We move heavy mouldings and stacked goods between injection machines and pallets, and our customers' cells are too wide for the arms we can buy in.
We need a six-axis long-reach industrial arm, floor mounted, to sell as a middle-priced product.

1. Volume: 300 arms a year.
2. Payload 30 kg at a reach of 3 m, measured from the vertical axis to the wrist centre. The load's centre may lie 100 mm in front of the tool face.
3. Speed: at least 100 degrees a second on the three main axes and 220 on the three wrist axes. The arm must swing through at least 280 degrees about its base.
4. Repeatability: ±0.1 mm at the tool face.
5. The wrist must enter a gap of 300 mm between open mould halves.
6. Tools bolt to a face to ISO 9409-1-80-6-M8. Our plinths have four M20 anchors on a square of 530 mm.
7. Mass: no more than 950 kg, for the plinths and our trucks.
8. Supply: 400 V three-phase drives in a separate cabinet, whose leads plug into the base. Rated motor power is 16.6 kW in all.
9. Protection: IP50 for the arm and IP54 at the wrist, indoors.
10. If power fails, every axis must hold its load where it stands.
11. If control fails at full speed with full load, the three main axes must still be stopped at the ends of their travel. Damage is allowed only to pieces that a fitter can renew on site.
12. A fitter must be able to exchange the whole wrist without drawing cables out of the arm.

## Design

## The shoulder moment decides the arm

I number the axes J1 (vertical) to J6 (tool). J2 lies 260 mm forward of J1. The upper arm is 1,105 mm long, and the forearm 1,645 with an elbow offset of 112. The wrist centre therefore reaches 260 + 1,105 + √(1,645² + 112²) = 3,014 mm, and the tool face stands 148 beyond it.

Stretched level, the payload alone puts 30 × 9.81 × (1.105 + 1.649 + 0.248) = 883 N m on J2. The estimated weight of the links raises that to about 3,450. A kilogram at the wrist therefore costs far more than one in the base.

| Axis | Load asks, N m | Reducer rated, N m | Motor through gearing at 80%, N m | Speed, °/s |
|---|---|---|---|---|
| J1 | acceleration only | 1,960 | 35 × 144 × 0.8 = 4,030 | 120 |
| J2 | 3,450 | 3,720 | 35 × 145 × 0.8 = 4,060 | 120 |
| J3 | 1,180 | 1,600 | 15 × 145 × 0.8 = 1,740 | 120 |
| J4 | 77 | 99 | 3.2 × 87.5 × 0.8 = 224 | 245 |
| J5 | 77 | 87 | 1.27 × 100 × 0.8 = 102 | 270 |
| J6 | 29, if the load sits 100 aside | 44 | 1.27 × 80 × 0.8 = 81 | 337 |

The 77 is 30 × 9.81 × 0.248 = 73, plus the wrist's own weight.

## Where the weight and the drives go

| Choice | Taken | Why the other loses |
|---|---|---|
| J2 load | Reducer alone | A balancer adds a heavy unit and pivots to service, while a 3,720 N m reducer covers the estimated load, if only by 8% |
| J3 drive | At the elbow | A rod from the shoulder would save 30 × 9.81 × 1.105 = 325 N m at J2, but 190° of J3 travel must cross a linkage's dead centre |
| J5 and J6 motors | In the wrist fork | At the elbow they would save 3.3 × 9.81 × 1.46 = 47 N m at J2, but need two nested shafts, with their bearings, down the whole forearm |
| J1 motor | 147.5 behind the axis, on a spur pair | On the axis it would block the harness, which would then have to wrap round the base |

## Holding a long forearm on a small reducer

J1, J2 and J3 use cycloidal reducers with their own main bearings. The upper arm hangs on J2 by sixteen M12 bolts on a 176 circle. At 50 kN each, friction holds 16 × 50,000 × 0.15 × 0.088 = 10,560 N m, against a peak of 9,300.

J4 needs a hollow, slim unit, so I take a strain wave reducer without an output bearing. Two taper roller bearings in a fixed sleeve carry the forearm. The estimated peak moment is 2,900 N m; over an effective spread of 80 mm that is 36 kN, against a static rating of 125. The hollow shaft inside them is 80 outside and 62 inside, and sees 2,900,000 / 32,100 = 90 MPa.

The forearm's thinnest tube is 100 outside and 80 inside. Even the full root moment gives only 2,900,000 / 58,000 = 50 MPa there.

## A wrist that fits between mould halves

Both wrist motors lie across the fork. Toothed belts under two covers drive the J5 reducer directly and the J6 reducer by a cross shaft and mitre gears. Over the covers the wrist measures 2 × (109 + 1 + 20) = 260. Because the cross shaft lies on J5, the controller must correct J6 as J5 turns.

## Stops that bend before a casting breaks

Each main axis first meets a polyurethane buffer, good for 150 J. J1 carries an estimated 2,280 J at full speed. Its post is 34 × 28 mm in section and bends at about 3,600 N m, so it absorbs the rest in (2,280 − 150) / 3,600 = 0.59 rad, or 34°. J2 and J3 work the same way. Posts and buffers are bolted on, with each foot let into a pocket that takes the shear.

## What 300 a year asks of each piece

Patterns and core boxes pay at this volume; steel dies for castings this size do not. The castings need draft, even walls and core openings, and mostly carry 3 mm of stock on machined faces.

| Pieces | Material | Process |
|---|---|---|
| Base | Cast iron | Sand cast, milled |
| Turret, upper arm, elbow | Ductile iron | Sand cast with cores, machined |
| Forearm, fork, tilt housing, wrist covers | Aluminium A356 | Sand cast, machined |
| J4 sleeve and shaft, trunnion, tool flange, steel tubes | C45 | Turned, drilled as needed |
| Gears and pinions | 16MnCr5 | Turned, hobbed, case-hardened; flanks of the J1 pair ground |
| Cross shaft | 42CrMo4 | Turned; seal track hardened and ground |
| J2 adapter | Cast iron | Turned |
| J3 spacer, J6 plate | 6061-T6 | Milled |
| Pulleys, hub plugs | 6061-T6 | Turned; pulley grooves milled |
| Stop blocks | S355 | Milled |
| Flat plates and covers, conduit brackets, bearing retainer, end washers | S235 | Laser cut; brackets bent |
| J1 guide tube | PA6 | Injection moulded |
| Gaskets; battery board | Foam; FR4 | Cut; etched and fitted |

Motors, reducers, mitre gears, belts, bearings, seals, buffers, connectors and conduits are bought.

## Cables that must pass four turning joints

Twelve motor cables and an earth lead for the upper arm leave two connectors at the back of the base. A free length of 0.9 m takes the twist of J1: 160 / 0.9 = 178° a metre. Conduits loop through the J2 and J3 axes, so the harness twists there and keeps its length. In the forearm, two open turns take J4's twist and leave 100 mm of slack. The user's hoses can be held by clamps on the upper arm and ties on the turret.

## Building and parting it

The turret is built round the J1 reducer on a bench and lowered onto the base. J2 and the upper arm follow. Elbow, J4 bearings and wrist are bench units, so bearing preload and gear shims are set in the open. The loom is drawn in from the base, and split bushes close round it. To exchange the wrist, the fitter opens its covers, takes out six M8 screws, moves the wrist 100 mm off and parts four plugs.

## Check against the brief

| Need | Verdict |
|---|---|
| 1 Volume, price | Not costed; quotes for castings and bought units are needed first. The moulding tool for the guide tube pays back slowly |
| 2 30 kg at 3 m | Reach met, 3,014. Holding to be tested: on estimated masses J2 has 8% in hand, and J3 perhaps only 4%. Both moments must be worked out from the modelled pieces before release |
| 3 Speed, swing | Met: 120 and at least 245°/s, on J2 with the stretched load only briefly; 320° |
| 4 ±0.1 mm | To be tested, and at risk |
| 5 300 mm gap | Met without a tool: 260 across the covers, and 88 + 148 = 236 with the tool face turned toward a mould half |
| 6 Interfaces | Met: six M8 on an 80 circle round a 50 pilot; four 22 holes on a 530 square |
| 7 950 kg | Not shown: 830 is specified, not summed. Add up the pieces, and weigh the first arm |
| 8 Power | Met: 2 × 5.5 + 3.8 + 1 + 2 × 0.4 = 16.6 kW |
| 9 IP50, IP54 | To be tested. The floor plate closes on a foam gasket, since bare on its cast lip it would let dust in |
| 10 Power failure | Met on ratings; the least margin is J5, 1.5 × 100 = 150 N m against 77. J5 and J6 hold through their belts, which must be inspected |
| 11 Runaway | To be tested; energies are estimates, and leave out the push of a motor still under power, up to 9,300 N m on J2, whose post bends at about 4,300. No post can stop an arm so driven, so a sure cut of torque that doesn't rely on the failed control must be added and shown |
| 12 Wrist exchange | Met in layout; room for hands in the 100 mm gap to be tested |

Four weak spots remain:

- **Gear play.** With hobbed flanks, each tooth of the J1 gears would have to be thinned by 0.12 for the quench. At the stretched tool face that is 0.24 / 118.75 / 34.86 × 3,162 = 0.18 mm of free play, or ±0.09 before the reducer adds its own. Both gears are therefore ground after hardening, and their teeth thinned by only 0.05, which still lets their centres stand 0.1 / (2 × tan 20°) = 0.14 too close. That leaves 0.10 / 118.75 / 34.86 × 3,162 = 0.08 mm, or ±0.04, and the reducer still adds its own: a usual arcminute is 3,162 × 0.00029 = 0.92 mm, far too much. Approaching from one side helps, and must be the rule unless a much tighter reducer is found.
- **J2 duty.** Lifting the stretched arm at full speed asks about 9 kW of a 5.5 kW motor, which it can give only briefly. The mean load over the buyer's cycle has yet to be worked out.
- **J3 reducer.** Short units of its 222 frame may be rated at only about 1,225 N m. That is just 4% above an estimated 1,180, so the supplier must confirm 1,600, or a larger unit be drawn.
- **J1 main bearing.** Its tilting moment must be checked against the supplier's rating.

design.py (build123d, millimetres) builds the pieces and their assembly, and ends with product, the parts list, where each made piece names the folder of its shop programs. Its other words: bodies: what moves as one, the first standing still; joins: how the copies of a body hold; joints: a tree, each at 0 in the pose drawn; couples: gears, screws, belts and cables; cables: drawn only; order: each copy with the way it comes from, and how far; show: about six seconds of the product at work; stands: false if it is held, hung or bolted down; mounted: what a wall, door or bench holds; yearly: how many are made in a year; spec: the ratings, loads, sizes and flows of such a product; drives: what moves each axis; tools: tool points with their payload. Part 1 of 5:

FILE: design.py
"""Six-axis long-reach industrial arm: 30 kg at 3 m, floor mounted, without a balancer."""
import functools
import itertools
import math
from typing import NamedTuple

from build123d import *


# ---------------------------------------------------------------- axes and pose
SHOULDER_X, SHOULDER_Z = 260, 580
ARM_LENGTH = 1105
ELBOW_OFFSET, FOREARM_LENGTH = 112, 1645
FLANGE_DISTANCE = 148
ARM_LEAN, FOREARM_RISE, WRIST_BEND = 26, 41, 36

STOCK = 3  # machining stock on the castings
PLAY, PILOT_PLAY, WIDE_PLAY = 0.02, 0.04, 0.05  # off the shaft: at keys and small pilots; H7/h7 at pilots over 100; at those over 180, and at the forearm's two
TIGHT = 0.02  # H7/n6 at the spigots of the J2 adapter and the J3 spacer: each input gear then stands within 0.045 of its reducer's axis
CUT, COMMON = Mode.SUBTRACT, Mode.INTERSECT
PX, PY, PZ = Vector(1, 0, 0), Vector(0, 1, 0), Vector(0, 0, 1)

GROUND = Location()
ARM = Pos(SHOULDER_X, 0, SHOULDER_Z) * Rot(0, -90 - ARM_LEAN, 0)
FORE = Pos((ARM * Pos(ARM_LENGTH, 0, 0)).position) * Rot(0, -FOREARM_RISE, 0) * Pos(0, 0, ELBOW_OFFSET)
WRIST = FORE * Pos(FOREARM_LENGTH, 0, 0)
TILT = WRIST * Rot(0, -WRIST_BEND, 0)

# ---------------------------------------------------------------- standard sizes
# ISO 4762 and ISO 273: pitch, head diameter, key, clearance hole, counterbore
METRIC = {3: (0.5, 5.5, 2.5, 3.4, 6.5), 4: (0.7, 7, 3, 4.5, 8), 5: (0.8, 8.5, 4, 5.5, 10), 6: (1, 10, 5, 6.6, 11),
          8: (1.25, 13, 6, 9, 15), 10: (1.5, 16, 8, 11, 18), 12: (1.75, 18, 10, 13.5, 20), 16: (2, 24, 14, 17.5, 26)}
# DIN 6885 by shaft: key width, depth of the keyway in the hub, screw in the shaft's end
KEYS = {10: (3, 1.4, 4), 14: (5, 2.3, 5), 19: (6, 2.8, 5), 22: (6, 2.8, 8), 35: (10, 3.3, 12)}
DRILL_POINT = 118
WASHER = {8: (15, 8.4, 1.6), 10: (18, 10.5, 1.6)}  # ISO 7092, 300 HV: under the screw heads that bear on the aluminium forearm
SHIM = 0.5  # DIN 988, picked at assembly


class Holes(NamedTuple):
    """Like holes from their mouths along way. kind: tap, clear (for that screw), ream or drill."""
    name: str
    spots: list
    way: Vector
    kind: str
    size: float
    depth: float
    through: bool = False
    sink: float = 0  # depth of a counterbore
    fine: float = 0  # pitch of a fine thread
    passage: float = 0  # depth to which the tap drill goes on

    @property
    def counterbore(self):
        """For a screw's head, or for a dowel's collar."""
        return self.size + DOWEL_SINK[0] if self.kind == "ream" else METRIC[self.size][4]

    @property
    def pitch(self):
        return self.fine or METRIC[self.size][0]

    @property
    def drill(self):
        if self.kind == "tap":
            return round((self.size - self.pitch + 0.01) * 20) / 20 if self.size < 13 else self.size - self.pitch
        return METRIC[self.size][3] if self.kind == "clear" else self.size - 0.2 * (self.kind == "ream")

    @property
    def drilled(self):
        """Depth of the drill's full diameter."""
        if self.through or self.kind in ("clear", "drill"):
            return self.depth
        return self.passage or self.depth + (3 * self.pitch if self.kind == "tap" else 2)


class Seat(NamedTuple):
    """A machined round: d across from its mouth along way. With no depth it is a face."""
    name: str
    at: Vector
    way: Vector
    d: float
    depth: float
    inner: float  # diameter at which its floor begins
    lead: float = 0  # chamfer at the mouth
    fit: bool = False  # H7
    over: float = STOCK + 1  # metal that may stand above the mouth
    island: bool = False  # what lies within inner stays


class Servo(NamedTuple):
    """A servo motor about z: flange face at 0, shaft toward -z, sockets and key toward +x."""
    frame: float
    flat: float
    length: float
    flange: float
    pilot: float
    pilot_high: float
    pcd: float
    bolt: int
    shaft: int
    shaft_long: float
    shoulder: float
    cap: float
    cap_long: float
    power: tuple = ()  # socket: height along the motor, diameter, reach from the axis, plug; none on a motor with flying leads
    signal: tuple = ()


class Reducer(NamedTuple):
    """A reducer about z: the flange seats at 0, and the output is toward +z."""
    flange: float
    flange_z: tuple
    body: float
    body_z: tuple
    output: float
    output_z: float
    bore: float
    case_ring: tuple  # pitch circle, count, thread, first angle
    output_ring: tuple
    dowel: tuple  # radius, diameter
    nose: float = 0  # diameter on the output side of the flange, if it is less than the body's


class Stop(NamedTuple):
    """A stop block about z: a post on a foot, which is let into a pocket. It is struck along y, and has a buffer on each flank of its head."""
    thick: float
    foot: tuple  # long, high
    screws: tuple  # thread, y
    post: list  # half of its outline, from the foot up: y, z, radius
    head: tuple  # y of its flanks, z at which they begin, and their slant
    buffer_z: float


# ---------------------------------------------------------------- bought drives
# Motors and reducers are drawn as their envelopes, shafts and mounting faces, without windings, teeth or rollers
LARGE = Servo(180, 57, 255, 20, 114.3, 3.2, 200, 12, 35, 79, 6, 98, 42, (159, 46, 128, "large"), (272, 32, 96, "encoder"))
MEDIUM = Servo(130, 43, 176, 14, 110, 5, 145, 8, 22, 55, 7, 90, 36, (118, 42, 102, "medium"), (194, 32, 68, "encoder"))
SMALL = Servo(80, 25, 122, 10, 70, 3, 90, 6, 19, 35, 6, 64, 26, (100, 22, 52, "small"), (135, 16, 42, "signal"))
WRIST_SERVO = Servo(60, 19, 88, 7, 50, 3, 70, 5, 14, 30, 10, 36, 32)
TERMINAL_HIGH = 5  # the cover that the power socket stands on
# Diameter, height, thread. No power plug has the thread of an encoder's, so that none enters an encoder's socket
PLUGS = {"large": (30, 21, 23), "medium": (28, 19, 20), "encoder": (28, 19, 16), "small": (21, 42, 17), "signal": (15, 40, 12)}
LEAD_SOCKET = 34  # length of the sockets on the wrist motors' flying leads

R1 = Reducer(360, (0, 24), 304, (-26, 69), 270, 74, 92, (332, 16, 12, 11.25), (224, 12, 16, 15), (112, 12))
R2 = Reducer(295, (0, 24), 250, (-26, 54), 208, 62, 34, (275, 16, 12, 0), (176, 16, 12, 0), (62, 10), 234)
R3 = Reducer(222, (0, 18), 186, (-46, 26), 154, 52, 24, (206, 16, 8, 0), (128, 16, 10, 0), (42, 8))
R4 = Reducer(142, (0, 14), 118, (-15, 24), 64, 38, 47, (132, 12, 6, 15), (50, 8, 6, 22.5), (25, 4))
J4_CUP, J4_CUP_WALL, J4_HOLLOW = 84, 1.5, 38  # its flexspline, and the way through it
R5 = Reducer(112, (-8, 0), 92, (-8, 20), 86, 40, 19, (102, 10, 4, 18), (56, 8, 6, 22.5), (38, 4))
R6 = Reducer(104, (0, 20), 76, (-22, 24), 70, 30, 19, (93, 12, 4, 15), (62, 6, 5, 15), (30, 4))
RATIO = {"J1": 34.86, "J2": 145, "J3": 145, "J4": 50, "J5": 100, "J6": 80}
# Each piece that a pilot centres is clocked by a diamond pin. Its head bears on two lands, a sixth of its diameter wide, and gives way toward the pilot by 0.12
DOWELS = {"J1": R1.dowel[1], "J2": R2.dowel[1], "J3": R3.dowel[1], "J4": R4.dowel[1], "J5": R5.dowel[1], "J6": R6.dowel[1], "Forearm": 8, "Adapter": 10}
DOWEL_LAND, DOWEL_RELIEF = 1 / 6, 30  # width of a land, as a share of the diameter; angle of the four flats
DOWEL_COLLAR, DOWEL_SINK = (2, 1.3), (2.5, 1.5)  # its collar is shut in a counterbore by the other piece: so much wider than the pin, and so high
GREASE_WAYS = {"J1": 20, "J2": 13, "J3": 10, "J4": 10}  # fresh grease goes in on the motor side, and drives the old out on the output side

# O-rings of the grease rooms: bore, cord. Round a pilot they lie in its chamfer and are squeezed 18%; in a face, 23 to 25%
RINGS = {"J1": (R1.body, 2), "J1 motor": (124, 2), "J1 carrier": (130, 2), "J2": (R2.body, 2), "J2 adapter": (130, 2), "J2 motor": (124, 2), "J2 hub": (58, 3),
         "J3": (R3.body, 2), "J3 spacer": (120, 1.5), "J3 motor": (118, 2), "J3 hub": (40, 3), "J4": (R4.body, 1.5), "J4 motor": (SMALL.pilot, 1),
         "J4 output": (R4.output, 1.5), "J4 hollow": (J4_HOLLOW, 1.5)}
RING_CHAMFER, RING_GROOVE, HUB_RING_DEEP = 1.4, (3, 1.5), 2.3  # chamfer over cord; width and depth of a groove; depth of a hub's recess
J4_RING_GROOVE = (2, 1.15)  # for a cord of 1.5

# Spur stages: module, pinion, wheel
J1_MODULE, J1_PINION, J1_WHEEL = 2.5, 23, 95
J4_MODULE, J4_PINION, J4_WHEEL = 2, 32, 56
BACKLASH = {J1_MODULE: 0.05, J4_MODULE: 0.12}  # by which each tooth is thinned
J1_CENTRES = J1_MODULE * (J1_PINION + J1_WHEEL) / 2
J4_CENTRES, J4_SWING = J4_MODULE * (J4_PINION + J4_WHEEL) / 2, 15
J1_WHEEL_Z, J1_WHEEL_WIDE, J1_WHEEL_WEB, J1_WHEEL_BORE, J1_WHEEL_PCD = 318, 24, 16, 90, 112
J4_WHEEL_X, J4_WHEEL_WIDE, J4_WHEEL_WEB, J4_WHEEL_BORE, J4_WHEEL_PCD = 260, 16, 11, 45, 60
J1_PINION_LONG, J1_PINION_WIDE, J1_PINION_HUB, J1_PINION_NECK, J1_PINION_BORE, J1_PINION_RELIEF, J1_PINION_SINK = 114, 28, 56, 44, 46, 44, 22
J4_PINION_LONG, J4_PINION_WIDE, J4_PINION_HUB = 30, 18, 36
# HTD 5M belts 12 wide on four like pulleys, and a stock mitre pair
PULLEY_TEETH, PULLEY_D, PULLEY_RIM, PULLEY_HUB = 24, 37.05, 44, 28
PULLEY_Z = (6, 8, 21)  # hub, flange, teeth
GROOVE_R, GROOVE_DEEP, GROOVE_TIP = 1.6, 2.16, 0.5  # HTD 5M: radius and depth of a groove, radius at the tips
BELT_WIDE, BELT_THICK, J5_BELT, J6_BELT = 12, 1.7, 425, 555
J5_CENTRES, J6_CENTRES = ((belt - 5 * PULLEY_TEETH) / 2 for belt in (J5_BELT, J6_BELT))
MITRE_MODULE, MITRE_TEETH, MITRE_BACK, MITRE_FRONT, MITRE_BORE = 1.5, 24, 34, 13, 10
WASHER_THICK, MITRE_WASHER = 2, (12, 4.3, 1.6)

# ---------------------------------------------------------------- base
FOOT, FOOT_PAD, FOOT_Z, PLATE_Z, ANCHORS = 320, 130, 6, 22, 265
WAIST_Y, WAIST_X = 252, 302
CONE_R, CONE_TOP_R, CONE_Z, NECK_R, NECK_Z = 292, 207, 242, 193, 264
SIDE_FLAT, PAD_X, PAD_Y, PAD_WIDE, PAD_Z = 225, 82, 250, 34, (61, 128)
BOX_X, BOX_WIDE, BOX_Z = -317, 220, 187
BOX_MOUTH = (182, 124, 104)  # wide, high, centre
BASE_WALL, BASE_ROOF, BASE_RIB, BASE_RIB_ANGLES = 36, 155, 30, (35, 55, 125, 145)  # a pair of ribs runs down to each foot
BASE_LIP, BASE_LIP_Z, FLAT_WALL = 22, 40, 30  # the flange that runs round inside the foot; the wall at the side flats
SUMP_R, SUMP_Z, DRAIN_Z = 60, 175, 186  # under the J1 reducer
BUFFER, BUFFER_STUD, BUFFER_GAP = (30, 20), 8, 0.5  # the same polyurethane buffer on J1, J2 and J3; each meets its anvil past the controller's limit
LIMITS, OVERRUN = {"J1": (-160, 160), "J2": (-60, 105), "J3": (-75, 115)}, 1.5
# Hard stops. A buffer takes 150 J. In a harder blow the post behind it, of ductile S355, bends and holds the force down; post and buffers are then renewed.
# Each foot is let into its casting, so that its screws take no shear, and two thirds of their proof load at most. Stretched, with 30 kg, at 120 degrees a second:
#   J1 carries 2280 J with its rotor. The post bends by 34 degrees at 3600 N m; the lug bears 45 or more above its root, so with 80 kN at most, and sees 245 MPa
#   J2 carries 1780 J, and gravity adds 650. The post bends by 30 degrees at 4300 N m, with 105 kN at most; the arm ends 13 degrees past its limit, clear of the turret
#   J3 carries 480 J, and gravity adds 170. The post bends by 19 degrees at 1500 N m, with 58 kN at most; the forearm ends 10 degrees past its limit
# On J2 and J3 the anvil meets a shoulder of the post when the buffer is crushed by half. The head of the J1 post is a wedge, and meets the turret's lug squarely
STOP_X, STOP_Z, STOP_FLOOR, STOP_RELIEF, STOP_SLANT = -212, 172, 38, 19, 180 - LIMITS["J1"][1] - OVERRUN
STOP1 = Stop(28, (120, 28), (12, 46), [(17, 28, 8.5), (17, 66, 8.5), (29, 78), (29, 114)], (24, 64, STOP_SLANT), 96)
STOP2 = Stop(30, (120, 28), (12, 46), [(18, 28, 8.5), (18, 116)], (9, 83, 0), 100)
STOP3 = Stop(28, (92, 18), (10, 35), [(11, 18, 8.5), (11, 39, 8.5), (19, 47), (19, 84)], (9, 53, 0), 69)
ZERO_PIN = 4  # every axis is set to zero by a gauge, whose pins enter a reamed hole in each of its two links
PANEL_THICK, PANEL_SIZE = 4, (216, 158)
PANEL_FOAM, PANEL_SEAL, PANEL_SPACER = 3, 2, (9, 5.3)  # behind the connector panel and over the floor plate: closed-cell foam, squeezed by a third onto steel spacers
HATCH_R, HATCH_Y, HATCH_Z, HATCH_THICK = 245, 182, 16, 2  # floor plate, sunk in the underside
SOCKET_Y, SOCKET_SIZE, SOCKET_CUT, SOCKET_SCREWS = (10, 62), (43, 113, 28), (36, 86), (32, 103)  # size 16B
BOARD_Y, BOARD_SIZE, BOARD_CORNER, BOARD_HOLES, BOARD_LIFT, BATTERY_PLUG = -52, (66, 110, 1.6), 2, (58, 102), 10, 45
CELL_ROWS, CELL_PEGS = (37, 12, -13), (23.24, 6, 2.64)  # AA holders and the holes of their rivets

# ---------------------------------------------------------------- turret
TURRET_Z, SKIRT_R, SKIRT_Z, DECK_R, DECK_Z = 274, 188, 329, 165, 385
BASIN_R, WALL_TURN, FAR_WALL_TURN, FAR_WALL_Y, WALL_SLOPE, KNEE_X = 122, 35, 13, 152, 54, 82
RING_R, RING_Y, RING_TOP_Y, RING_BACK_SLOPE, CHIN_SLOPE = 155, 18, 70, 18, 28
JAW_AT, JAW_LONG, JAW_R = -10, 46, 94  # the chin leaves the ring on a tangent, and turns under
J2_SEAT_Y, J2_ROOM_Y, J2_BACK_Y, J2_MOTOR_Y, J2_ADAPTER_D, J2_ADAPTER_PILOT = 38, 88, 110, 190, 228, RINGS["J2 adapter"][0]
J2_ADAPTER_SPIGOT, J2_ADAPTER_LAND, J2_ADAPTER_TURN = 18, 9, 22.5  # its spigot, and how much of that is tight; the angle of its own screws
J1_MOTOR_Z, PEDESTAL, PEDESTAL_THICK, COLUMN_R = 463, 182, 23, 76
GEAR_ROOM_R, GEAR_ROOM_Z, WELL_R = 128, 348, 38
SKIRT_POCKETS, POCKET_WIDE, POCKET_R, POCKET_Z = (-120, -90, -60, 60, 90, 120), 56, 152, (338, 380)
SLANT_POCKETS = [([(56, 385, 10), (78, 366, 10), (106, 392, 10), (106, 500, 5), (56, 500, 5)], 22), ([(120, 387, 7), (196, 417, 5), (120, 423, 5)], 16)]  # outline and depth
# The far cheek's pocket runs on into the chin: outline and floor
CHEEK_POCKETS = [([(134, 372, 10), (166, 372, 12), (300, 442, 5), (236, 446, 20), (176, 476, 20), (148, 520, 6), (134, 520, 6)], 84), ([(140, 378, 8), (164, 378, 8), (226, 411, 6), (140, 462, 6)], 8)]
LUG_X, LUG_WIDE, LUG_Z = (197, 220), 48, 250
EYE, EYE_Y = (300, 741), 60
ANVIL2, ANVIL2_Y, ANVIL2_HOLE = (120, 186, 28, (95, 80)), (20, 72), (165, 16)  # foot and tip of the face, thickness at the tip, heel of the back
J1_BEARING, J1_SEAL = (85, 110, 13), (70, 90, 10)  # 6817, and the lip seal that runs on the centre tube
J1_RELIEF = (103, 1)  # the shoulder behind that bearing stands back from its turning inner ring
BEARING_FLOAT = 0.5  # the outer rings of the 6817 and the 6819 slide in their bores: the reducers alone locate their shafts
CENTRE_BORE, CENTRE_SEAT, CENTRE_TOP = 62, 68, 378  # the centre tube stands tight in the base and keeps the grease from the harness
J1_TUBE, J1_TUBE_LONG, J1_TUBE_FLANGE, J1_TUBE_PILOT, J1_TUBE_PCD = (52, 58), 60, 108, 80, 94
GUIDE_FLANGE, GUIDE_DRAFT = 3.2, 1
BRACKET_X, BRACKET_Y, BRACKET_WIDE, BRACKET_EYE_Z, BRACKET_FOOT, BRACKET_CORNER, SHEET = -48, -150, 78, 472, 34, 12, 5
BRACKET_EYE, BRACKET_SCREWS = 50, ((-16, 24), (16, 24))
TIE_PLATE, TIE_Y, TIE_Z = (52, 70), -18, 440
FITTING_TUBE, FITTING_BORE, FITTING_LONG, FITTING_THICK = 54, 40, 54, 8
# Corrugated conduit NW36, of bore 36, in two halves like its fittings. Each end lies in the socket of a fitting, whose clip locks in its ribs;
# behind the socket a bush is shut in between two shoulders: their bore, and their thickness
CONDUIT, CONDUIT_SOCKET, FITTING_THROAT = 42.5, 24, (34, 3)
ARM_FITTING, ARM_FITTING_LUG = (50, 50), (33, 8, 5)  # the two that plug into the upper arm: diameter and length; reach, radius and thickness of the lug
# Split rubber bushes grip the harness on both sides of each joint: the hole that each fills, and its length. Those of J2 to J4 are squeezed
# by 2 across, in moulded, milled or cut seats, and have a shoulder at each end
J1_BUSH, HARNESS_BUSH, ELBOW_BUSH, WRIST_BUSH = (J1_TUBE[0], 20), (FITTING_BORE, 20), (36, 12), (80, 48)
J1_SQUEEZE, BUSH_SQUEEZE, ELBOW_BUSH_RIM = 0.6, 2, 42
# Screened, torsion-rated cables, by joint and row (0: encoder; 1: power and brake): diameter, and place in the bundle
ARM_CABLES = {("J3", 1): (12, -7.5, -2.5), ("J4", 1): (9.5, 2, -9), ("J5", 1): (9.5, -4.5, 8), ("J6", 1): (9.5, 3, 1), ("J3", 0): (6, 9.5, -6), ("J4", 0): (6, 11, 0),
              ("J5", 0): (6, 8.5, 7), ("J6", 0): (6, 3, 10.5), "earth": (4, -11, 5)}
J1_CABLES = {("J1", 1): (15, -7.5, 12.5), ("J2", 1): (15, 7.5, 12.5), ("J1", 0): (6, -17, 4), ("J2", 0): (6, 17, 4), **{key: (d, u, v - 7.5) for key, (d, u, v) in ARM_CABLES.items()}}
GLAND_CABLES = {("J3", 1): (12, -7, -3), ("J4", 1): (9.5, 6, 3), ("J3", 0): (6, 4, -8), ("J4", 0): (6, -4, 9)}
WRIST_PLUGS, WRIST_PLUG_R = {("J5", 0): 45, ("J5", 1): 135, ("J6", 1): 225, ("J6", 0): 315}, 22
BUNDLE, SPREAD = 29, 1.1  # the J1 bush and the grommet below it have a hole for each cable, and spread them so far
GROMMET_RIM, GROMMET_LONG = 4, 11  # the grommet's rim, wide and high; its length behind the rim

# ---------------------------------------------------------------- upper arm
HUB2_R, HUB3_R, HUB3_Y = 131, 97, -48
BEAM_Y, BEVEL_Y, FACE_Y, BEVEL_IN = -94, -182, -212, (38, 25)
RAMP_X, ARM_WALL = (110, 320), 22
SCOOP2, SCOOP3 = [(-135, -97), (0, -157), (225, FACE_Y)], [(945, FACE_Y), (ARM_LENGTH, -163), (1207, -110)]
POCKET2, POCKET3 = (121, -54, 206), (87, -108, 961)  # radius, floor, tip
TEAR_ANGLE = 48
HUB_RIB2, HUB_RIB3, PLUG2_D, PLUG3_D, PLUG_DEEP = (58, 70), (38, 47), 56, 40, 14
PLUG_FLOOR, PLUG_WALL, POCKET_RIB = 9, 4, 10
ARM_PADS, ARM_TAPS = ((275, 10), (908, 18)), (230, 935)  # station and height of the clamp pads; stations of the tapped holes
PAD_CAST = ARM_PADS[1][1]
FIXTURE_BOSS, FIXTURE_BOSS_Y = 16, -48  # on the ramp of the inner face, for the drill of the fixture holes to start square
CABLE_WAY_Y, CABLE_WAY_D, CABLE_WAY_MOUTHS = -154, 44, (194, 974)
# Bosses in the hollow, by x, y and z: the J2 conduit fitting, the floor and the two screws of the J2 stop; the J3 fitting, and the J3 stop
ARM_BOSSES = [((90, 238), (FACE_Y, -119), (-35, 35)), ((90, 207), (-75, 0), (-58, 125)), ((90, 190), (-98, 0), (-46, -14)), ((90, 190), (-98, 0), (46, 78)),
              ((930, 1045), (FACE_Y, 0), (-35, 35)), ((943, 1045), (-156, 0), (-54, 54))]
HUB_LOBES, HUB_LOBE_Y = ([(112, 98), (150, 60), (220, 40), (220, 98)], [(1024, 74), (990, 46), (940, 40), (940, 74)]), -168  # the hollow reaches round the bolt pockets
WINDOWS, WINDOW_D = (400, 600, 800), 60  # the beam's core stands on a print in each; rubber caps close them
CAP_SQUEEZE = 2  # across a cap's skirt, since the windows are left as cast
STOP2_AT, STOP3_AT = (174, -58, 16), (ARM_LENGTH - 136, -119, 0)  # floors of the pockets of the J2 and J3 stops, in the inner face
EARTH_AT, EARTH_BOSS = (WINDOWS[0] + 8, -184, 17), 24  # the earth lug lies on a boss across from the first window

# ---------------------------------------------------------------- elbow
BARREL_R, DOME_X, COLLAR_R, COLLAR_X, ELBOW_WALL = 80, (-26, 72), 83, (272, 333), 15
ELBOW_RING_R, ELBOW_Y, ELBOW_FLAT = 117, (-34, 55), 42
WEB = [(280, -86), (186, -106), (104, -138)]
J3_SEAT_Y, J3_MOTOR_Y, J4_SEAT_X, J4_MOTOR_X = -20, 92, 315, 225
GEARBOX_R, GEARBOX_X, BULKHEAD_X, PINION_ROOM_R = 50, 284, (227, 241), 37
INLET, INLET_Y, INLET_D, INLET_PCD = (140, 9), -84, 96, 76
POSTS, POST_D, POST_Z = (191, 268), 11, 126
ANVILS3, ANVILS3_Y = ((104, 149, 28, (70, 60)), (104, 149, 24, (21, 101))), ((-70, 4), (-70, 24))  # under the barrel, and behind the dome
HAND_HOLE, HAND_HOLE_AT, HAND_COVER, HAND_SCREWS, HAND_Y = (76, 46), (172, -56), (100, 70), (86, 56), 45  # on the far side
J4_SEAL, J4_SEAL_DEEP = (35, 47, 7), 9  # it runs on the guide tube
J4_TUBE, J4_TUBE_SEAT, J4_TUBE_COLLAR, J4_TUBE_END = (31, J4_SEAL[0]), 36, (39, 3), 224

# ---------------------------------------------------------------- forearm
SLEEVE_END, SLEEVE_R, SLEEVE_GAP = 457, 79, 1
SLEEVE_SPIGOT, SLEEVE_FLOOR, SLEEVE_SHOULDER, J4_SHAFT_BORE, J4_SHAFT_WEB = 143, 359, 102, 62, 33
# Two 32916 back to back, 80 apart in effect and preloaded by the lock nut, take all of the forearm's bending: 820 N m at rest and 2900 at the peak
# of J3, which is 36 kN on a static rating of 125. The reducer has no bearing of its own, and carries torque only
J4_BEARING, J4_BEARING_CUP, J4_BEARING_X = (80, 110, 20), 16, (366, 446)
J4_NUT, J4_NUT_PITCH, J4_FRONT_SEAL = (105, 15), 2, (90, 110, 8)
FOREARM_X, FOREARM_WALL = (480, 1335), 9
FOREARM_ROWS = [(496, 79), (524, 71), (562, 61), (615, 56), (700, 54), (880, 51.5), (1050, 50), (1250, 50)]
FLARE_ARCS = 4
NOSE_R, NOSE_X = 66, 1311
RIBS, RIB_X, RIB_TOP, RIB_FLANK = 6, (995, 1065), 12, 35
ROOT_PAIRS, ROOT_R, ROOT_SPREAD, ROOT_SEAT = (46, 166, 286), 66, 19, 500  # pairs of screws: their angles, height, half spacing, seat
NOSE_PCD, NOSE_SEAT, SCALLOP_CORNER, SCALLOP_LONG = 117, 1321, 4.5, (100, 72)
ROOT_BORE, NOSE_BORE, ROOT_PILOT, NOSE_PILOT, PILOT_HIGH = 90, 72, 96, 86, 4
FOREARM_POSTS = ((722, 85), (1046, 88))

# ---------------------------------------------------------------- wrist
FORK_R, FORK_TAIL_R, FORK_TAIL_X, FORK_Y, FORK_WALL = 88, 71, -195, 109, 8
SLOT_Y, SLOT_NOSE, SLOT_SLOPE = 55, -98, 32
SLOT_LIP, SLOT_BEVEL, COVER_CHAMFER = 75, 5, 7
FLOOR_Y, RIM, ROOM_Y, WINDOW_Z, NECK_BORE, NECK_MOUTH = 76, 11.5, 64, 33, 92, 74
COVER_HIGH, COVER_LUG, COVER_SKIN, COVER_RIM, COVER_EDGE, NOTCH_R = 20, 4, 6, 18, 6, 10
NOTCH_WALL = 5  # of the boss behind each notch
COVER_FOAM, GASKET, COVER_SPACER = 1.5, 1, (7, 4.3)  # closed-cell foam, squeezed by a third onto steel spacers
MOTOR_PLATE, MOTOR_PLATE_SCREWS = 5, [(x, y) for x in (-6, 18) for y in (-38, 38)]
TILT_R, TILT_DROP, TILT_Y, TILT_TOP, TILT_PLATE, TILT_SCREWS = 74, 8, 51, 92, 12, (42, 64)
TILT_MARK = (70, 28, 6, 2)  # slot in the front face: station, length, width, depth
TILT_ROOM = (58, -24, 34, 76)  # radius, two sides, roof
TRUNNION_PILOT, TRUNNION_PCD, TRUNNION_Y = 68, 81, (38, 62.5, 85.5)
J5_BEARING, SHAFT_BEARING, SHAFT_BEARING_Y = (95, 120, 13), (17, 35, 10), (47, 71)  # 6819 and 6003, sealed on both sides
SHAFT_SEAL, SHAFT_SEAL_SHOULDER = (16, 30, 7), 26  # the lip seal that keeps the bath of the mitre pair from the 6003s and the J6 belt
RETAINER, RETAINER_PCD = (112, 142), 132
TOOL_D, TOOL_THICK, TOOL_PCD, TOOL_PILOT, TOOL_PILOT_DEEP, TOOL_BORE = 100, 16, 80, 50, 6, 20  # face to ISO 9409-1-80-6-M8


# ---------------------------------------------------------------- helpers
def sin(angle):
    return math.sin(math.radians(angle))


def cos(angle):
    return math.cos(math.radians(angle))


def tan(angle):
    return math.tan(math.radians(angle))


def piloted(d):
    return d - (WIDE_PLAY if d > 180 else PILOT_PLAY if d > 100 else PLAY)


def polar(r, angle, x=0, y=0):
    return x + r * cos(angle), y + r * sin(angle)


def across(y):
    """The plane of x and z at that y."""
    return Plane.XZ.offset(-y)


def point(plane, x=0, y=0, z=0):
    return plane.from_local_coords((x, y, z))


def circle_of(plane, pcd, count, first=0, z=0):
    return [point(plane, *polar(pcd / 2, first + 360 * k / count), z) for k in range(count)]


def corners_of(plane, wide, high, z=0, x=0):
    return [point(plane, x + a * wide / 2, b * high / 2, z) for a, b in ((1, 1), (-1, 1), (-1, -1), (1, -1))]


def turned_by(plane, angle):
    return Plane(plane.origin, plane.x_dir * cos(angle) + plane.y_dir * sin(angle), plane.z_dir)


def facing_back(plane, distance):
    """The plane that far down -z, looking on down."""
    return Plane(point(plane, z=-distance), plane.x_dir, -plane.z_dir)


def outline(corners, plane=Plane.XY):
    """A face through corners (x, y), or (x, y, radius)."""
    face = Face(Wire.make_polygon([c[:2] for c in corners]))
    for x, y, radius in (c for c in corners if len(c) > 2):
        face = face.fillet_2d(radius, [face.vertices().sort_by_distance((x, y, 0))[0]])
    return plane * face


def rounded(wide, high, radius, x=0, y=0):
    return outline([(x + a * wide / 2, y + b * high / 2, radius) for a, b in ((-1, -1), (1, -1), (1, 1), (-1, 1))])


def lozenge(x0, r0, x1, r1, plane=Plane.XY):
    """Two circles on the x axis and their tangents."""
    a = math.degrees(math.acos((r0 - r1) / (x1 - x0)))
    p, q, r, s = polar(r0, a, x0), polar(r0, -a, x0), polar(r1, -a, x1), polar(r1, a, x1)
    return plane * Face(Wire([Edge.make_three_point_arc(p, (x0 - r0, 0), q), Edge.make_line(q, r),
                              Edge.make_three_point_arc(r, (x1 + r1, 0), s), Edge.make_line(s, p)]))


def spin(profile, plane=Plane.XY, mode=Mode.ADD):
    """Revolves (radius, height) about the plane's normal."""
    revolve(outline(profile, Plane(plane.origin, plane.x_dir, -plane.y_dir)), Axis(plane.origin, plane.z_dir), mode=mode)


def rod(d, z0, z1, plane=Plane.XY, mode=Mode.ADD, bore=0, lead=0):
    """A round from z0 to z1, with its bore and a chamfer at both ends."""
    (z0, z1), r = sorted((z0, z1)), d / 2
    rim = [(r - lead, z0), (r, z0 + lead), (r, z1 - lead), (r - lead, z1)] if lead else [(r, z0), (r, z1)]
    spin([(bore / 2, z0), *rim, (bore / 2, z1)], plane, mode)


def block(x, y, z, mode=Mode.ADD, radius=0):
    """A block between limits, its upright edges rounded."""
    extra = (radius,) if radius else ()
    extrude(outline([(x[i], y[j], *extra) for i, j in ((0, 0), (1, 0), (1, 1), (0, 1))], Plane.XY.offset(z[0])), z[1] - z[0], PZ, mode=mode)


def near(a, b):
    return abs(a - b) < 0.05


def blend(builder, radius, pick, hollow=False):
    """Rounds the ridges, or the hollow creases, that pick chooses by their middle and length."""
    sides = {}
    for side in builder.faces():
        for edge in side.edges():
            sides.setdefault(edge, []).append(side)
    chosen = []
    for edge, pair in sides.items():
        if len(pair) == 2 and pick(edge @ 0.5, edge.length):
            a, b = (side.normal_at(edge @ 0.5) for side in pair)
            if a.get_angle(b) > 6 and builder.part.solid().is_inside(edge @ 0.5 + (a - b).normalized() * 0.3) == hollow:
                chosen.append(edge)
    fillet(chosen, radius)


def drill(*patterns):
    for h in patterns:
        r, core, top = h.size / 2 if h.kind in ("tap", "ream") else h.drill / 2, h.drill / 2, -STOCK * bool(h.passage)
        profile = [(0, top), (r, top)]
        if h.sink:
            profile = [(0, 0), (h.counterbore / 2, 0), (h.counterbore / 2, h.sink), (r, h.sink)]
        profile += [(r, h.depth)] + ([(core, h.depth), (core, h.drilled)] if h.drilled > h.depth else [])
        profile += [(0, h.drilled + (0 if h.through else core / tan(DRILL_POINT / 2)))]
        cutter = Solid.revolve(outline(profile, Plane.XZ), 360, Axis.Z)
        add([Plane(p, z_dir=h.way) * cutter for p in h.spots], mode=CUT)


def machine(*seats):
    for s in seats:
        r, inner = s.d / 2, s.inner / 2 if s.island else 0
        mouth = [(r + s.lead, -s.over), (r + s.lead, 0), (r, s.lead)] if s.lead else [(r, -s.over)]
        spin([(inner, -s.over), *mouth, (r, s.depth), (inner, s.depth)], Plane(s.at, z_dir=s.way), CUT)


def seat(name, plane, z, to, d, inner, **more):
    """A seat on the plane's axis from z to another z."""
    return Seat(name, point(plane, z=z), plane.z_dir * math.copysign(1, to - z), d, abs(to - z), inner, **more)


def face(name, plane, z, way, d, inner, **more):
    return Seat(name, point(plane, z=z), plane.z_dir * way, d, 0, inner, **more)


def case_taps(name, plane, r, depth):
    pcd, count, m, first = r.case_ring
    return Holes(name, circle_of(plane, pcd, count, first), plane.z_dir * (1 if r.flange_z[0] else -1), "tap", m, depth)


def case_holes(r, plane=Plane.XY):
    pcd, count, m, first = r.case_ring
    z = sum(r.flange_z)
    return Holes("case screws", circle_of(plane, pcd, count, first, z), plane.z_dir * -math.copysign(1, z), "clear", m, abs(z), True)


def output_taps(r):
    pcd, count, m, first = r.output_ring
    return Holes("output screws", circle_of(Plane.XY, pcd, count, first, r.output_z), -PZ, "tap", m, 2.25 * m)


def output_holes(name, plane, r, grip, sink=0):
    pcd, count, m, first = r.output_ring
    return Holes(name, circle_of(plane, pcd, count, first, r.output_z + grip + sink), -plane.z_dir, "clear", m, grip + sink, True, sink)


def dowel_hole(name, at, way, d):
    return Holes(name, [Vector(at)], way, "ream", d, d + 1)


def output_dowel(name, plane, r, way=1):
    return dowel_hole(name, point(plane, r.dowel[0], 0, r.output_z), plane.z_dir * way, r.dowel[1])


def collared(holes):
    """The hole that a dowel is pressed into, up to its collar."""
    return holes._replace(depth=holes.depth + DOWEL_SINK[1], sink=DOWEL_SINK[1])


def motor_holes(name, plane, s, kind, z, depth, through=False):
    return Holes(name, circle_of(plane, s.pcd, 4, 45, z), -plane.z_dir, kind, s.bolt, depth, through)


def ring_chamfer(name):
    return RING_CHAMFER * RINGS[name][1]


def ring_groove(name, plane):
    bore, cord = RINGS[name]
    return seat("O-ring groove", plane, 0, -RING_GROOVE[1], bore + 2 * cord, bore + 2 * cord - 2 * RING_GROOVE[0], island=True)


def grease_port(name, at, way, passage, size=10, through=False):
    return Holes(name, [Vector(at)], Vector(way), "tap", size, passage if through else size, through, fine=1 if size == 10 else 1.5, passage=passage)


def zero_hole(at, way, depth=6, through=False):
    return Holes("zero gauge", [Vector(at)], Vector(way), "ream", ZERO_PIN, depth, through, passage=depth + 0.5)


def buffer_tap(at, way):
    return Holes("buffer", [Vector(at)], Vector(way), "tap", 8, BUFFER_STUD + 2)


def stop_pocket(stop):
    """Its ends run on to both sides, to clear the square corners of the stop's foot."""
    ends = (stop.foot[0] - STOP_RELIEF) / 2
    with BuildSketch() as pocket:
        Rectangle(stop.thick + 1, 2 * ends)
        with Locations((0, -ends), (0, ends)):
            SlotCenterToCenter(stop.thick, STOP_RELIEF)
    return pocket.face()


def stop_taps(stop, floor):
    m, y = stop.screws
    return Holes("stop block", [point(floor, 0, side * y) for side in (-1, 1)], -floor.z_dir, "tap", m, 2 * m + 2)


def anvil_spot(axis, angle, way, stop, aside=0):
    """Places (u, v) on an anvil, when the stop points at angle: u from the axis toward the stop, v on from its buffer's face."""
    reach = way * aside + stop.head[0] + BUFFER[1] + BUFFER_GAP
    return lambda u, v: polar(way * (reach + v), angle + 90, *polar(u, angle, *axis))


def anvil(spot, size, y):
    foot, tip, thick, heel = size
    extrude(outline([spot(foot, 0), (*spot(tip, 0), 3), (*spot(tip - 5, thick), 10), spot(*heel), spot(*(0.7 * h for h in heel))], across(y[0])), y[1] - y[0], PY)


# ---------------------------------------------------------------- where the units sit, in their links' frames
J1_FACE = Plane((0, 0, TURRET_Z), PX, -PZ)
J1_MOTOR = Plane((-J1_CENTRES, 0, J1_MOTOR_Z), PY, PZ)
J2_FACE = Plane((SHOULDER_X, J2_SEAT_Y, SHOULDER_Z), PX, -PY)
J2_MOTOR = Plane((SHOULDER_X, J2_MOTOR_Y, SHOULDER_Z), PZ, PY)
J2_HUB = Plane((0, J2_SEAT_Y, 0), PX, -PY)
J3_HUB = Plane((ARM_LENGTH, J3_SEAT_Y, 0), PX, -PY)
J3_FACE = Plane((0, J3_SEAT_Y, -ELBOW_OFFSET), PX, -PY)
J3_MOTOR = Plane((0, J3_MOTOR_Y, -ELBOW_OFFSET), PX, PY)
J4_FACE = Plane((J4_SEAT_X, 0, 0), PY, PX)
J4_MOTOR = Plane((J4_MOTOR_X, *polar(J4_CENTRES, J4_SWING)), PY, -PX)
J5_FACE = Plane((0, -FLOOR_Y, 0), PX, PY)
J5_MOTOR = Plane((-J5_CENTRES, -FLOOR_Y, 0), PZ, PY)
J6_MOTOR = Plane((-J6_CENTRES, FLOOR_Y, 0), -PX, -PY)
J6_FACE = Plane((TILT_TOP + TILT_PLATE, 0, 0), PY, PX)
ALONG_X, ALONG_Y = Plane.YZ, Plane((0, 0, 0), PX, PY)
SHOULDER = Plane((SHOULDER_X, 0, SHOULDER_Z), PX, PY)
ELBOW_AXIS = Plane((0, 0, -ELBOW_OFFSET), PX, PY)
ARM_TIP = Plane((ARM_LENGTH, 0, 0), PX, PY)
PANEL = Plane((BOX_X - PANEL_SEAL - PANEL_THICK, 0, BOX_MOUTH[2]), PY, PX)
INLET_FACE = Plane((INLET[0], INLET_Y, INLET[1]), PX, -PY)
BRACKET_FACE = Plane((BRACKET_X, BRACKET_Y, BRACKET_EYE_Z), PX, -PY)
BASE_BRACKET = Plane((-88, 0, BASE_ROOF), PY, -PZ)
TIE_FACE = Plane((PEDESTAL / 2 - J1_CENTRES, TIE_Y, TIE_Z), PY, PX)
HAND_FACE = Plane((HAND_HOLE_AT[0], HAND_Y, HAND_HOLE_AT[1]), PX, PY)
COVERS = [Plane((0, side * (FORK_Y + GASKET), 0), PX, PY * side) for side in (-1, 1)]
MOTOR_PLATES = [Plane(motor.origin, PX, -motor.z_dir) for motor in (J5_MOTOR, J6_MOTOR)]
STOP_FLOORS = [Plane((STOP_X, 0, STOP_Z), PX, PZ), Plane(STOP2_AT, PX, PY), Plane(STOP3_AT, PX, PY)]
ARM_MOUTHS = [Plane((x, CABLE_WAY_Y, 0), -PY, PX * way) for x, way in zip(CABLE_WAY_MOUTHS, (-1, 1))]
J1_SEAT_Z = TURRET_Z - R1.output_z
NECK_X = FOREARM_X[1] - FOREARM_LENGTH
SPIGOT_X = NECK_X - PILOT_HIGH

# ================================================================ base
PANEL_SCREWS = [(x, y) for x in (-100, 0, 100) for y in (-71, 71)]
BASE_ANCHORS = Holes("anchor holes, M20", corners_of(Plane.XY, 2 * ANCHORS, 2 * ANCHORS, PLATE_Z), -PZ, "drill", 22, PLATE_Z, True)
BASE_BOLTS = output_holes("J1 carrier bolts", J1_FACE, R1, J1_SEAT_Z - BASE_ROOF)
BASE_DOWEL = collared(output_dowel("J1 dowel", J1_FACE, R1))
BASE_PAD_TAPS = [Holes("transport bracket", [Vector(x, side * PAD_Y, z) for x in (-PAD_X, PAD_X) for z in PAD_Z], PY * -side, "tap", 12, 24) for side in (-1, 1)]
BASE_PANEL_TAPS = Holes("connector panel", [point(PANEL, x, y, PANEL_SEAL + PANEL_THICK) for x, y in PANEL_SCREWS], PX, "tap", 5, 14)
BASE_STOP_TAPS = stop_taps(STOP1, STOP_FLOORS[0])
BASE_DRAIN = grease_port("J1 grease outlet", (0, SIDE_FLAT - 3, DRAIN_Z), -PY, SIDE_FLAT - SUMP_R, 16)
BASE_ZERO = zero_hole((NECK_R, 0, LUG_Z + 7), -PX)
BASE_GROOVE = ring_groove("J1 carrier", Plane.XY.offset(J1_SEAT_Z))
BASE_EARTH = Holes("earth screw", [Vector(20, 68, BASE_ROOF)], PZ, "tap", 6, 14)
BASE_BRACKET_TAPS = Holes("harness bracket", [point(BASE_BRACKET, *p) for p in BRACKET_SCREWS], PZ, "tap", 6, 14)
HATCH_SCREWS = [polar(HATCH_R - 8, a + turn) for a in (-35, 0, 35) for turn in (0, 180)] + [(0, side * (HATCH_Y - 7)) for side in (-1, 1)]
BASE_HATCH_TAPS = Holes("floor plate", [Vector(x, y, HATCH_Z) for x, y in HATCH_SCREWS], PZ, "tap", 5, 10)
BASE_HOLES = [BASE_HATCH_TAPS, BASE_ANCHORS, BASE_BOLTS, BASE_DOWEL, *BASE_PAD_TAPS, BASE_PANEL_TAPS, BASE_STOP_TAPS, BASE_EARTH, BASE_BRACKET_TAPS, BASE_DRAIN, BASE_ZERO]
BASE_SEATS = [face("floor of the well", Plane.XY, J1_SEAT_Z + 3, -1, 310, R1.output - 10),
              seat("J1 carrier seat", Plane.XY, J1_SEAT_Z + 3, J1_SEAT_Z, R1.output, 2 * SUMP_R - 6, lead=0.8, fit=True),
              seat("centre tube bore", Plane.XY, SUMP_Z, BASE_ROOF - STOCK - 1, CENTRE_SEAT, CENTRE_SEAT - 10, lead=0.5, fit=True),
              face("centre tube shoulder", Plane.XY, SUMP_Z, -1, CENTRE_SEAT + 12, CENTRE_SEAT - 10),
              face("face under the bolt heads", Plane.XY, BASE_ROOF, 1, 264, CENTRE_SEAT - 10)]


@functools.cache
def base_skin():
    edge = FOOT - FOOT_PAD
    with BuildPart() as base:
        with BuildSketch(Plane.XY.offset(FOOT_Z)) as plate:
            RectangleRounded(2 * FOOT, 2 * FOOT, 14)
            for waist, turn in ((WAIST_X, 0), (WAIST_Y, 90), (WAIST_X, 180), (WAIST_Y, 270)):
                radius = (edge**2 + (FOOT - waist) ** 2) / (2 * (FOOT - waist))
                with Locations(polar(waist + radius, turn)):
                    Circle(radius, mode=CUT)
            fillet([v for v in plate.vertices() if near(min(abs(v.X), abs(v.Y)), edge)], 30)
        extrude(amount=PLATE_Z - FOOT_Z, taper=2)
        blend(base, 2, lambda at, long: near(at.Z, PLATE_Z))
        with BuildSketch(Plane.XY.offset(FOOT_Z)):
            with GridLocations(2 * FOOT - FOOT_PAD, 2 * FOOT - FOOT_PAD, 2, 2):
                RectangleRounded(FOOT_PAD - 2, FOOT_PAD - 2, 13)
        extrude(amount=-FOOT_Z - STOCK, taper=3)
        with BuildPart() as cone:
            spin([(0, PLATE_Z), (CONE_R + 8, PLATE_Z), (CONE_R - 1, PLATE_Z + 4, 10), (CONE_TOP_R, CONE_Z, 10), (NECK_R + 1, CONE_Z, 3), (NECK_R, NECK_Z, 3), (0, NECK_Z)])
            for side in (-1, 1):
                flat = [(side * y, z) for y, z in ((SIDE_FLAT + 8, PLATE_Z), (SIDE_FLAT, PLATE_Z + 5), (SIDE_FLAT - 5, NECK_Z), (FOOT, NECK_Z), (FOOT, PLATE_Z))]
                extrude(outline(flat, Plane.YZ), FOOT, both=True, mode=CUT)
        # Connector box
        extrude(outline([(-BOX_WIDE / 2 - 2, PLATE_Z - 2), (BOX_WIDE / 2 + 2, PLATE_Z - 2), (BOX_WIDE / 2 - 1, BOX_Z, 4), (1 - BOX_WIDE / 2, BOX_Z, 4)], Plane.YZ.offset(BOX_X)), 140, PX)
        # Pads for the transport brackets
        for side in (-1, 1):
            with BuildSketch(across(side * PAD_Y)):
                with Locations(*[(x, sum(PAD_Z) / 2) for x in (-PAD_X, PAD_X)]):
                    SlotCenterToCenter(PAD_Z[1] - PAD_Z[0] + 6, PAD_WIDE, rotation=90)
            extrude(amount=32, dir=PY * -side, taper=-4)
        blend(base, 5, lambda at, long: near(abs(at.Y), PAD_Y) and at.Z > PLATE_Z + 5)
        blend(base, 4, lambda at, long: long > 500 and at.Z > BASE_ROOF)
        blend(base, 4, lambda at, long: abs(abs(at.Y) + 2 - SIDE_FLAT) < 3 and at.Z > PLATE_Z + 8, hollow=True)
        blend(base, 5, lambda at, long: at.X < -NECK_R - 7 and PAD_Z[0] < at.Z < BOX_Z + 1, hollow=True)
    return base.part


def hatch_outline(play, z=0):
    r, y = HATCH_R + play, HATCH_Y + play
    x = math.sqrt(r**2 - y**2)
    return Face(Wire([edge for side in (-1, 1) for edge in (Edge.make_three_point_arc((side * x, -side * y, z), (side * r, 0, z), (side * x, side * y, z)),
                                                            Edge.make_line((side * x, side * y, z), (-side * x, side * y, z)))]))

@functools.cache
def base_room():
    """The ribbed hollow under the roof, the way to the connector box, and the well of the reducer with its sump."""
    wide, high, middle = BOX_MOUTH
    roof, flat, lip = BASE_ROOF - STOCK, SIDE_FLAT - FLAT_WALL, CONE_R - BASE_WALL - BASE_LIP - 4
    inside = lambda z: CONE_R - BASE_WALL - 2 - (z - PLATE_Z) * (CONE_R - CONE_TOP_R) / (CONE_Z - PLATE_Z)
    with BuildPart() as room:
        spin([(0, BASE_LIP_Z), (inside(BASE_LIP_Z), BASE_LIP_Z, 8), (inside(roof), roof, 25), (0, roof)])
        block((-FOOT, FOOT), (-flat, flat), (0, NECK_Z), COMMON)
        for angle, side in itertools.product(BASE_RIB_ANGLES, (-1, 1)):
            rib = [(lip - 6, 0), (FOOT, 0), (FOOT, NECK_Z), (inside(roof) - 52, NECK_Z), (inside(roof) - 52, roof), (lip - 12, roof - 50, 30)]
            extrude(outline(rib, Plane((0, 0, 0), (*polar(1, side * angle), 0), (*polar(1, side * angle - 90), 0))), BASE_RIB / 2, both=True, mode=CUT)
        extrude(hatch_outline(-15, HATCH_Z), BASE_LIP_Z - HATCH_Z + 1, PZ)
        extrude(hatch_outline(2, -STOCK), HATCH_Z + STOCK, PZ)
        duct = [Plane.YZ.offset(x) * rounded(wide, high - drop, 8, 0, middle - drop / 2) for x, drop in ((BOX_X - 1, 0), (-240, 0), (-170, 20))]
        loft(duct, ruled=True)
        # The floor under the J1 stop, which takes its screws
        floor = [(STOP_X - 56, STOP_Z - 4), (STOP_X - 26, STOP_Z - STOP_FLOOR, 12), (STOP_X + 26, STOP_Z - STOP_FLOOR, 12), (STOP_X + 56, STOP_Z - 4)]
        extrude(outline(floor, Plane.XZ), wide / 2 + 1, both=True, mode=CUT)
        tube = CENTRE_SEAT / 2 - STOCK
        spin([(0, 100), (tube, 100), (tube, SUMP_Z + STOCK), (SUMP_R - 1, SUMP_Z + STOCK, 3), (SUMP_R, J1_SEAT_Z + STOCK), (R1.output / 2 - 5, J1_SEAT_Z + STOCK), (R1.output / 2 - 4, J1_SEAT_Z + 6),
              (157, J1_SEAT_Z + 6), (158, 232, 3), (182, 232, 3), (183, NECK_Z + 1), (0, NECK_Z + 1)])
    return room.part


def make_base():
    with BuildPart() as base:
        add(base_skin())
        add(base_room(), mode=CUT)
        block((-FOOT, FOOT), (-FOOT, FOOT), (-2 * STOCK, 0), CUT)
        extrude(STOP_FLOORS[0] * stop_pocket(STOP1), NECK_Z - STOP_Z, PZ, mode=CUT)
        machine(*BASE_SEATS, BASE_GROOVE)
        drill(*BASE_HOLES)
    return base.part


# ================================================================ turret
WALL_START = polar(DECK_R - 1, WALL_TURN - 90)
SLANT = Plane((*WALL_START, 0), (cos(WALL_TURN), sin(WALL_TURN), 0), (sin(WALL_TURN), -cos(WALL_TURN), 0))
TURRET_J1_TAPS = case_taps("J1 case screws", J1_FACE, R1, 26)
TURRET_J2_TAPS = case_taps("J2 case screws", J2_FACE, R2, 22)
TURRET_M1_TAPS = motor_holes("J1 motor screws", J1_MOTOR, LARGE, "tap", 0, PEDESTAL_THICK, True)
TURRET_ADAPTER_TAPS = Holes("J2 adapter screws", circle_of(J2_MOTOR, LARGE.pcd, 4, J2_ADAPTER_TURN, J2_BACK_Y - J2_MOTOR_Y), -PY, "tap", 12, 26)
TURRET_ADAPTER_DOWEL = collared(dowel_hole("J2 adapter dowel", point(J2_MOTOR, LARGE.pcd / 2, 0, J2_BACK_Y - J2_MOTOR_Y), -PY, DOWELS["Adapter"]))
TURRET_TUBE_TAPS = Holes("guide tube", circle_of(Plane.XY, J1_TUBE_PCD, 2, 90, DECK_Z), -PZ, "tap", 4, 8)
TURRET_BRACKET_TAPS = Holes("conduit bracket", [Vector(BRACKET_X + x, BRACKET_Y + y, DECK_Z) for x, y in BRACKET_SCREWS], -PZ, "tap", 6, 14)
TURRET_TIE_TAPS = Holes("tie plate", [point(TIE_FACE, -12, y) for y in (-16, 2)], -PX, "tap", 5, 10)
# The stop on the upper arm meets one anvil at each end of J2's swing
TURRET_ANVILS = [anvil_spot((SHOULDER_X, SHOULDER_Z), 90 - limit + way * OVERRUN, way, STOP2, STOP2_AT[2]) for limit, way in zip(LIMITS["J2"], (1, -1))]
TURRET_ANVIL_TAP = Holes("hole in the front anvil", [point(across(ANVIL2_Y[0]), *TURRET_ANVILS[1](*ANVIL2_HOLE))], PY, "tap", 6, 10)
TURRET_ZEROS = [zero_hole((LUG_X[1], 0, LUG_Z + 7), -PX, LUG_X[1] - LUG_X[0], True), zero_hole((SHOULDER_X + RING_R, J2_ROOM_Y - 8, SHOULDER_Z), -PX)]
TURRET_PORT = grease_port("J1 grease inlet", (-J1_CENTRES, COLUMN_R, 410), -PY, 42)
TURRET_EYE = Holes("lifting eye", [Vector(EYE[0], EYE_Y, EYE[1])], PY, "drill", 12, 14, True)
TURRET_HOLES = [TURRET_EYE, TURRET_J1_TAPS, TURRET_J2_TAPS, TURRET_M1_TAPS, TURRET_ADAPTER_TAPS, TURRET_ADAPTER_DOWEL, TURRET_TUBE_TAPS, TURRET_BRACKET_TAPS, TURRET_TIE_TAPS, TURRET_ANVIL_TAP, *TURRET_ZEROS, TURRET_PORT]
J1_BEARING_Z = GEAR_ROOM_Z + 2
J1_SHOULDER_Z = J1_BEARING_Z + J1_BEARING[2] + BEARING_FLOAT
J1_SEAL_Z = J1_SHOULDER_Z + J1_RELIEF[1]
TURRET_SEATS = [face("J1 face", J1_FACE, 0, -1, 2 * SKIRT_R - 8, R1.body - 10),
                seat("J1 reducer bore", J1_FACE, 0, -29, R1.body, 2 * GEAR_ROOM_R - 4, lead=ring_chamfer("J1"), fit=True),
                seat("centre gear bearing bore", Plane.XY, GEAR_ROOM_Z, J1_SHOULDER_Z, J1_BEARING[1], 70, lead=0.8, fit=True),
                seat("relief of the inner ring", Plane.XY, J1_SHOULDER_Z, J1_SEAL_Z, J1_RELIEF[0], 70, over=0.5),
                seat("lip seal bore", Plane.XY, J1_SEAL_Z, J1_SEAL_Z + J1_SEAL[2], J1_SEAL[1], 70, lead=0.5, fit=True, over=0.5),
                seat("guide tube bore", Plane.XY, J1_SEAL_Z + J1_SEAL[2], DECK_Z + 1, J1_TUBE_PILOT, 70, over=0.5),
                seat("J1 motor pilot", J1_MOTOR, 0, -6, LARGE.pilot, 2 * WELL_R - 4, lead=0.8, fit=True),
                seat("J2 flange recess", SHOULDER, RING_Y, J2_SEAT_Y, R2.flange + 2, R2.body - 10, over=0.5),
                seat("J2 reducer bore", J2_FACE, 0, -28, R2.body, 170, lead=ring_chamfer("J2"), fit=True),
                face("J2 adapter face", SHOULDER, J2_BACK_Y, -1, J2_ADAPTER_D + 4, J2_ADAPTER_PILOT - 10),
                seat("J2 adapter pilot", SHOULDER, J2_BACK_Y, J2_ROOM_Y - 1, J2_ADAPTER_PILOT, 116, lead=ring_chamfer("J2 adapter"), fit=True)]
TURRET_GROOVE = ring_groove("J1 motor", J1_MOTOR)


@functools.cache
def turret_pockets():
    """The pockets round the skirt, in the slanted wall and in the far cheek, each with the way that it opens."""
    def pocket(corners, floor, deep):
        with BuildPart() as cutter:
            extrude(outline(corners, floor), deep, floor.z_dir)
            blend(cutter, 3, lambda at, long: near(floor.to_local_coords(at).Z, 0))
        return cutter.part, floor.z_dir

    skirt = [(a * POCKET_WIDE / 2, POCKET_Z[b], 7) for a, b in ((-1, 0), (1, 0), (1, 1), (-1, 1))]
    return [*[pocket(skirt, Plane((*polar(POCKET_R, a), 0), (*polar(1, a + 90), 0), (*polar(1, a), 0)), 45) for a in SKIRT_POCKETS],
            *[pocket(corners, SLANT.offset(-deep), deep + 5) for corners, deep in SLANT_POCKETS],
            *[pocket([(-x, z, r) for x, z, r in corners], Plane((0, y, 0), -PX, PY), DECK_R - y) for corners, y in CHEEK_POCKETS]]
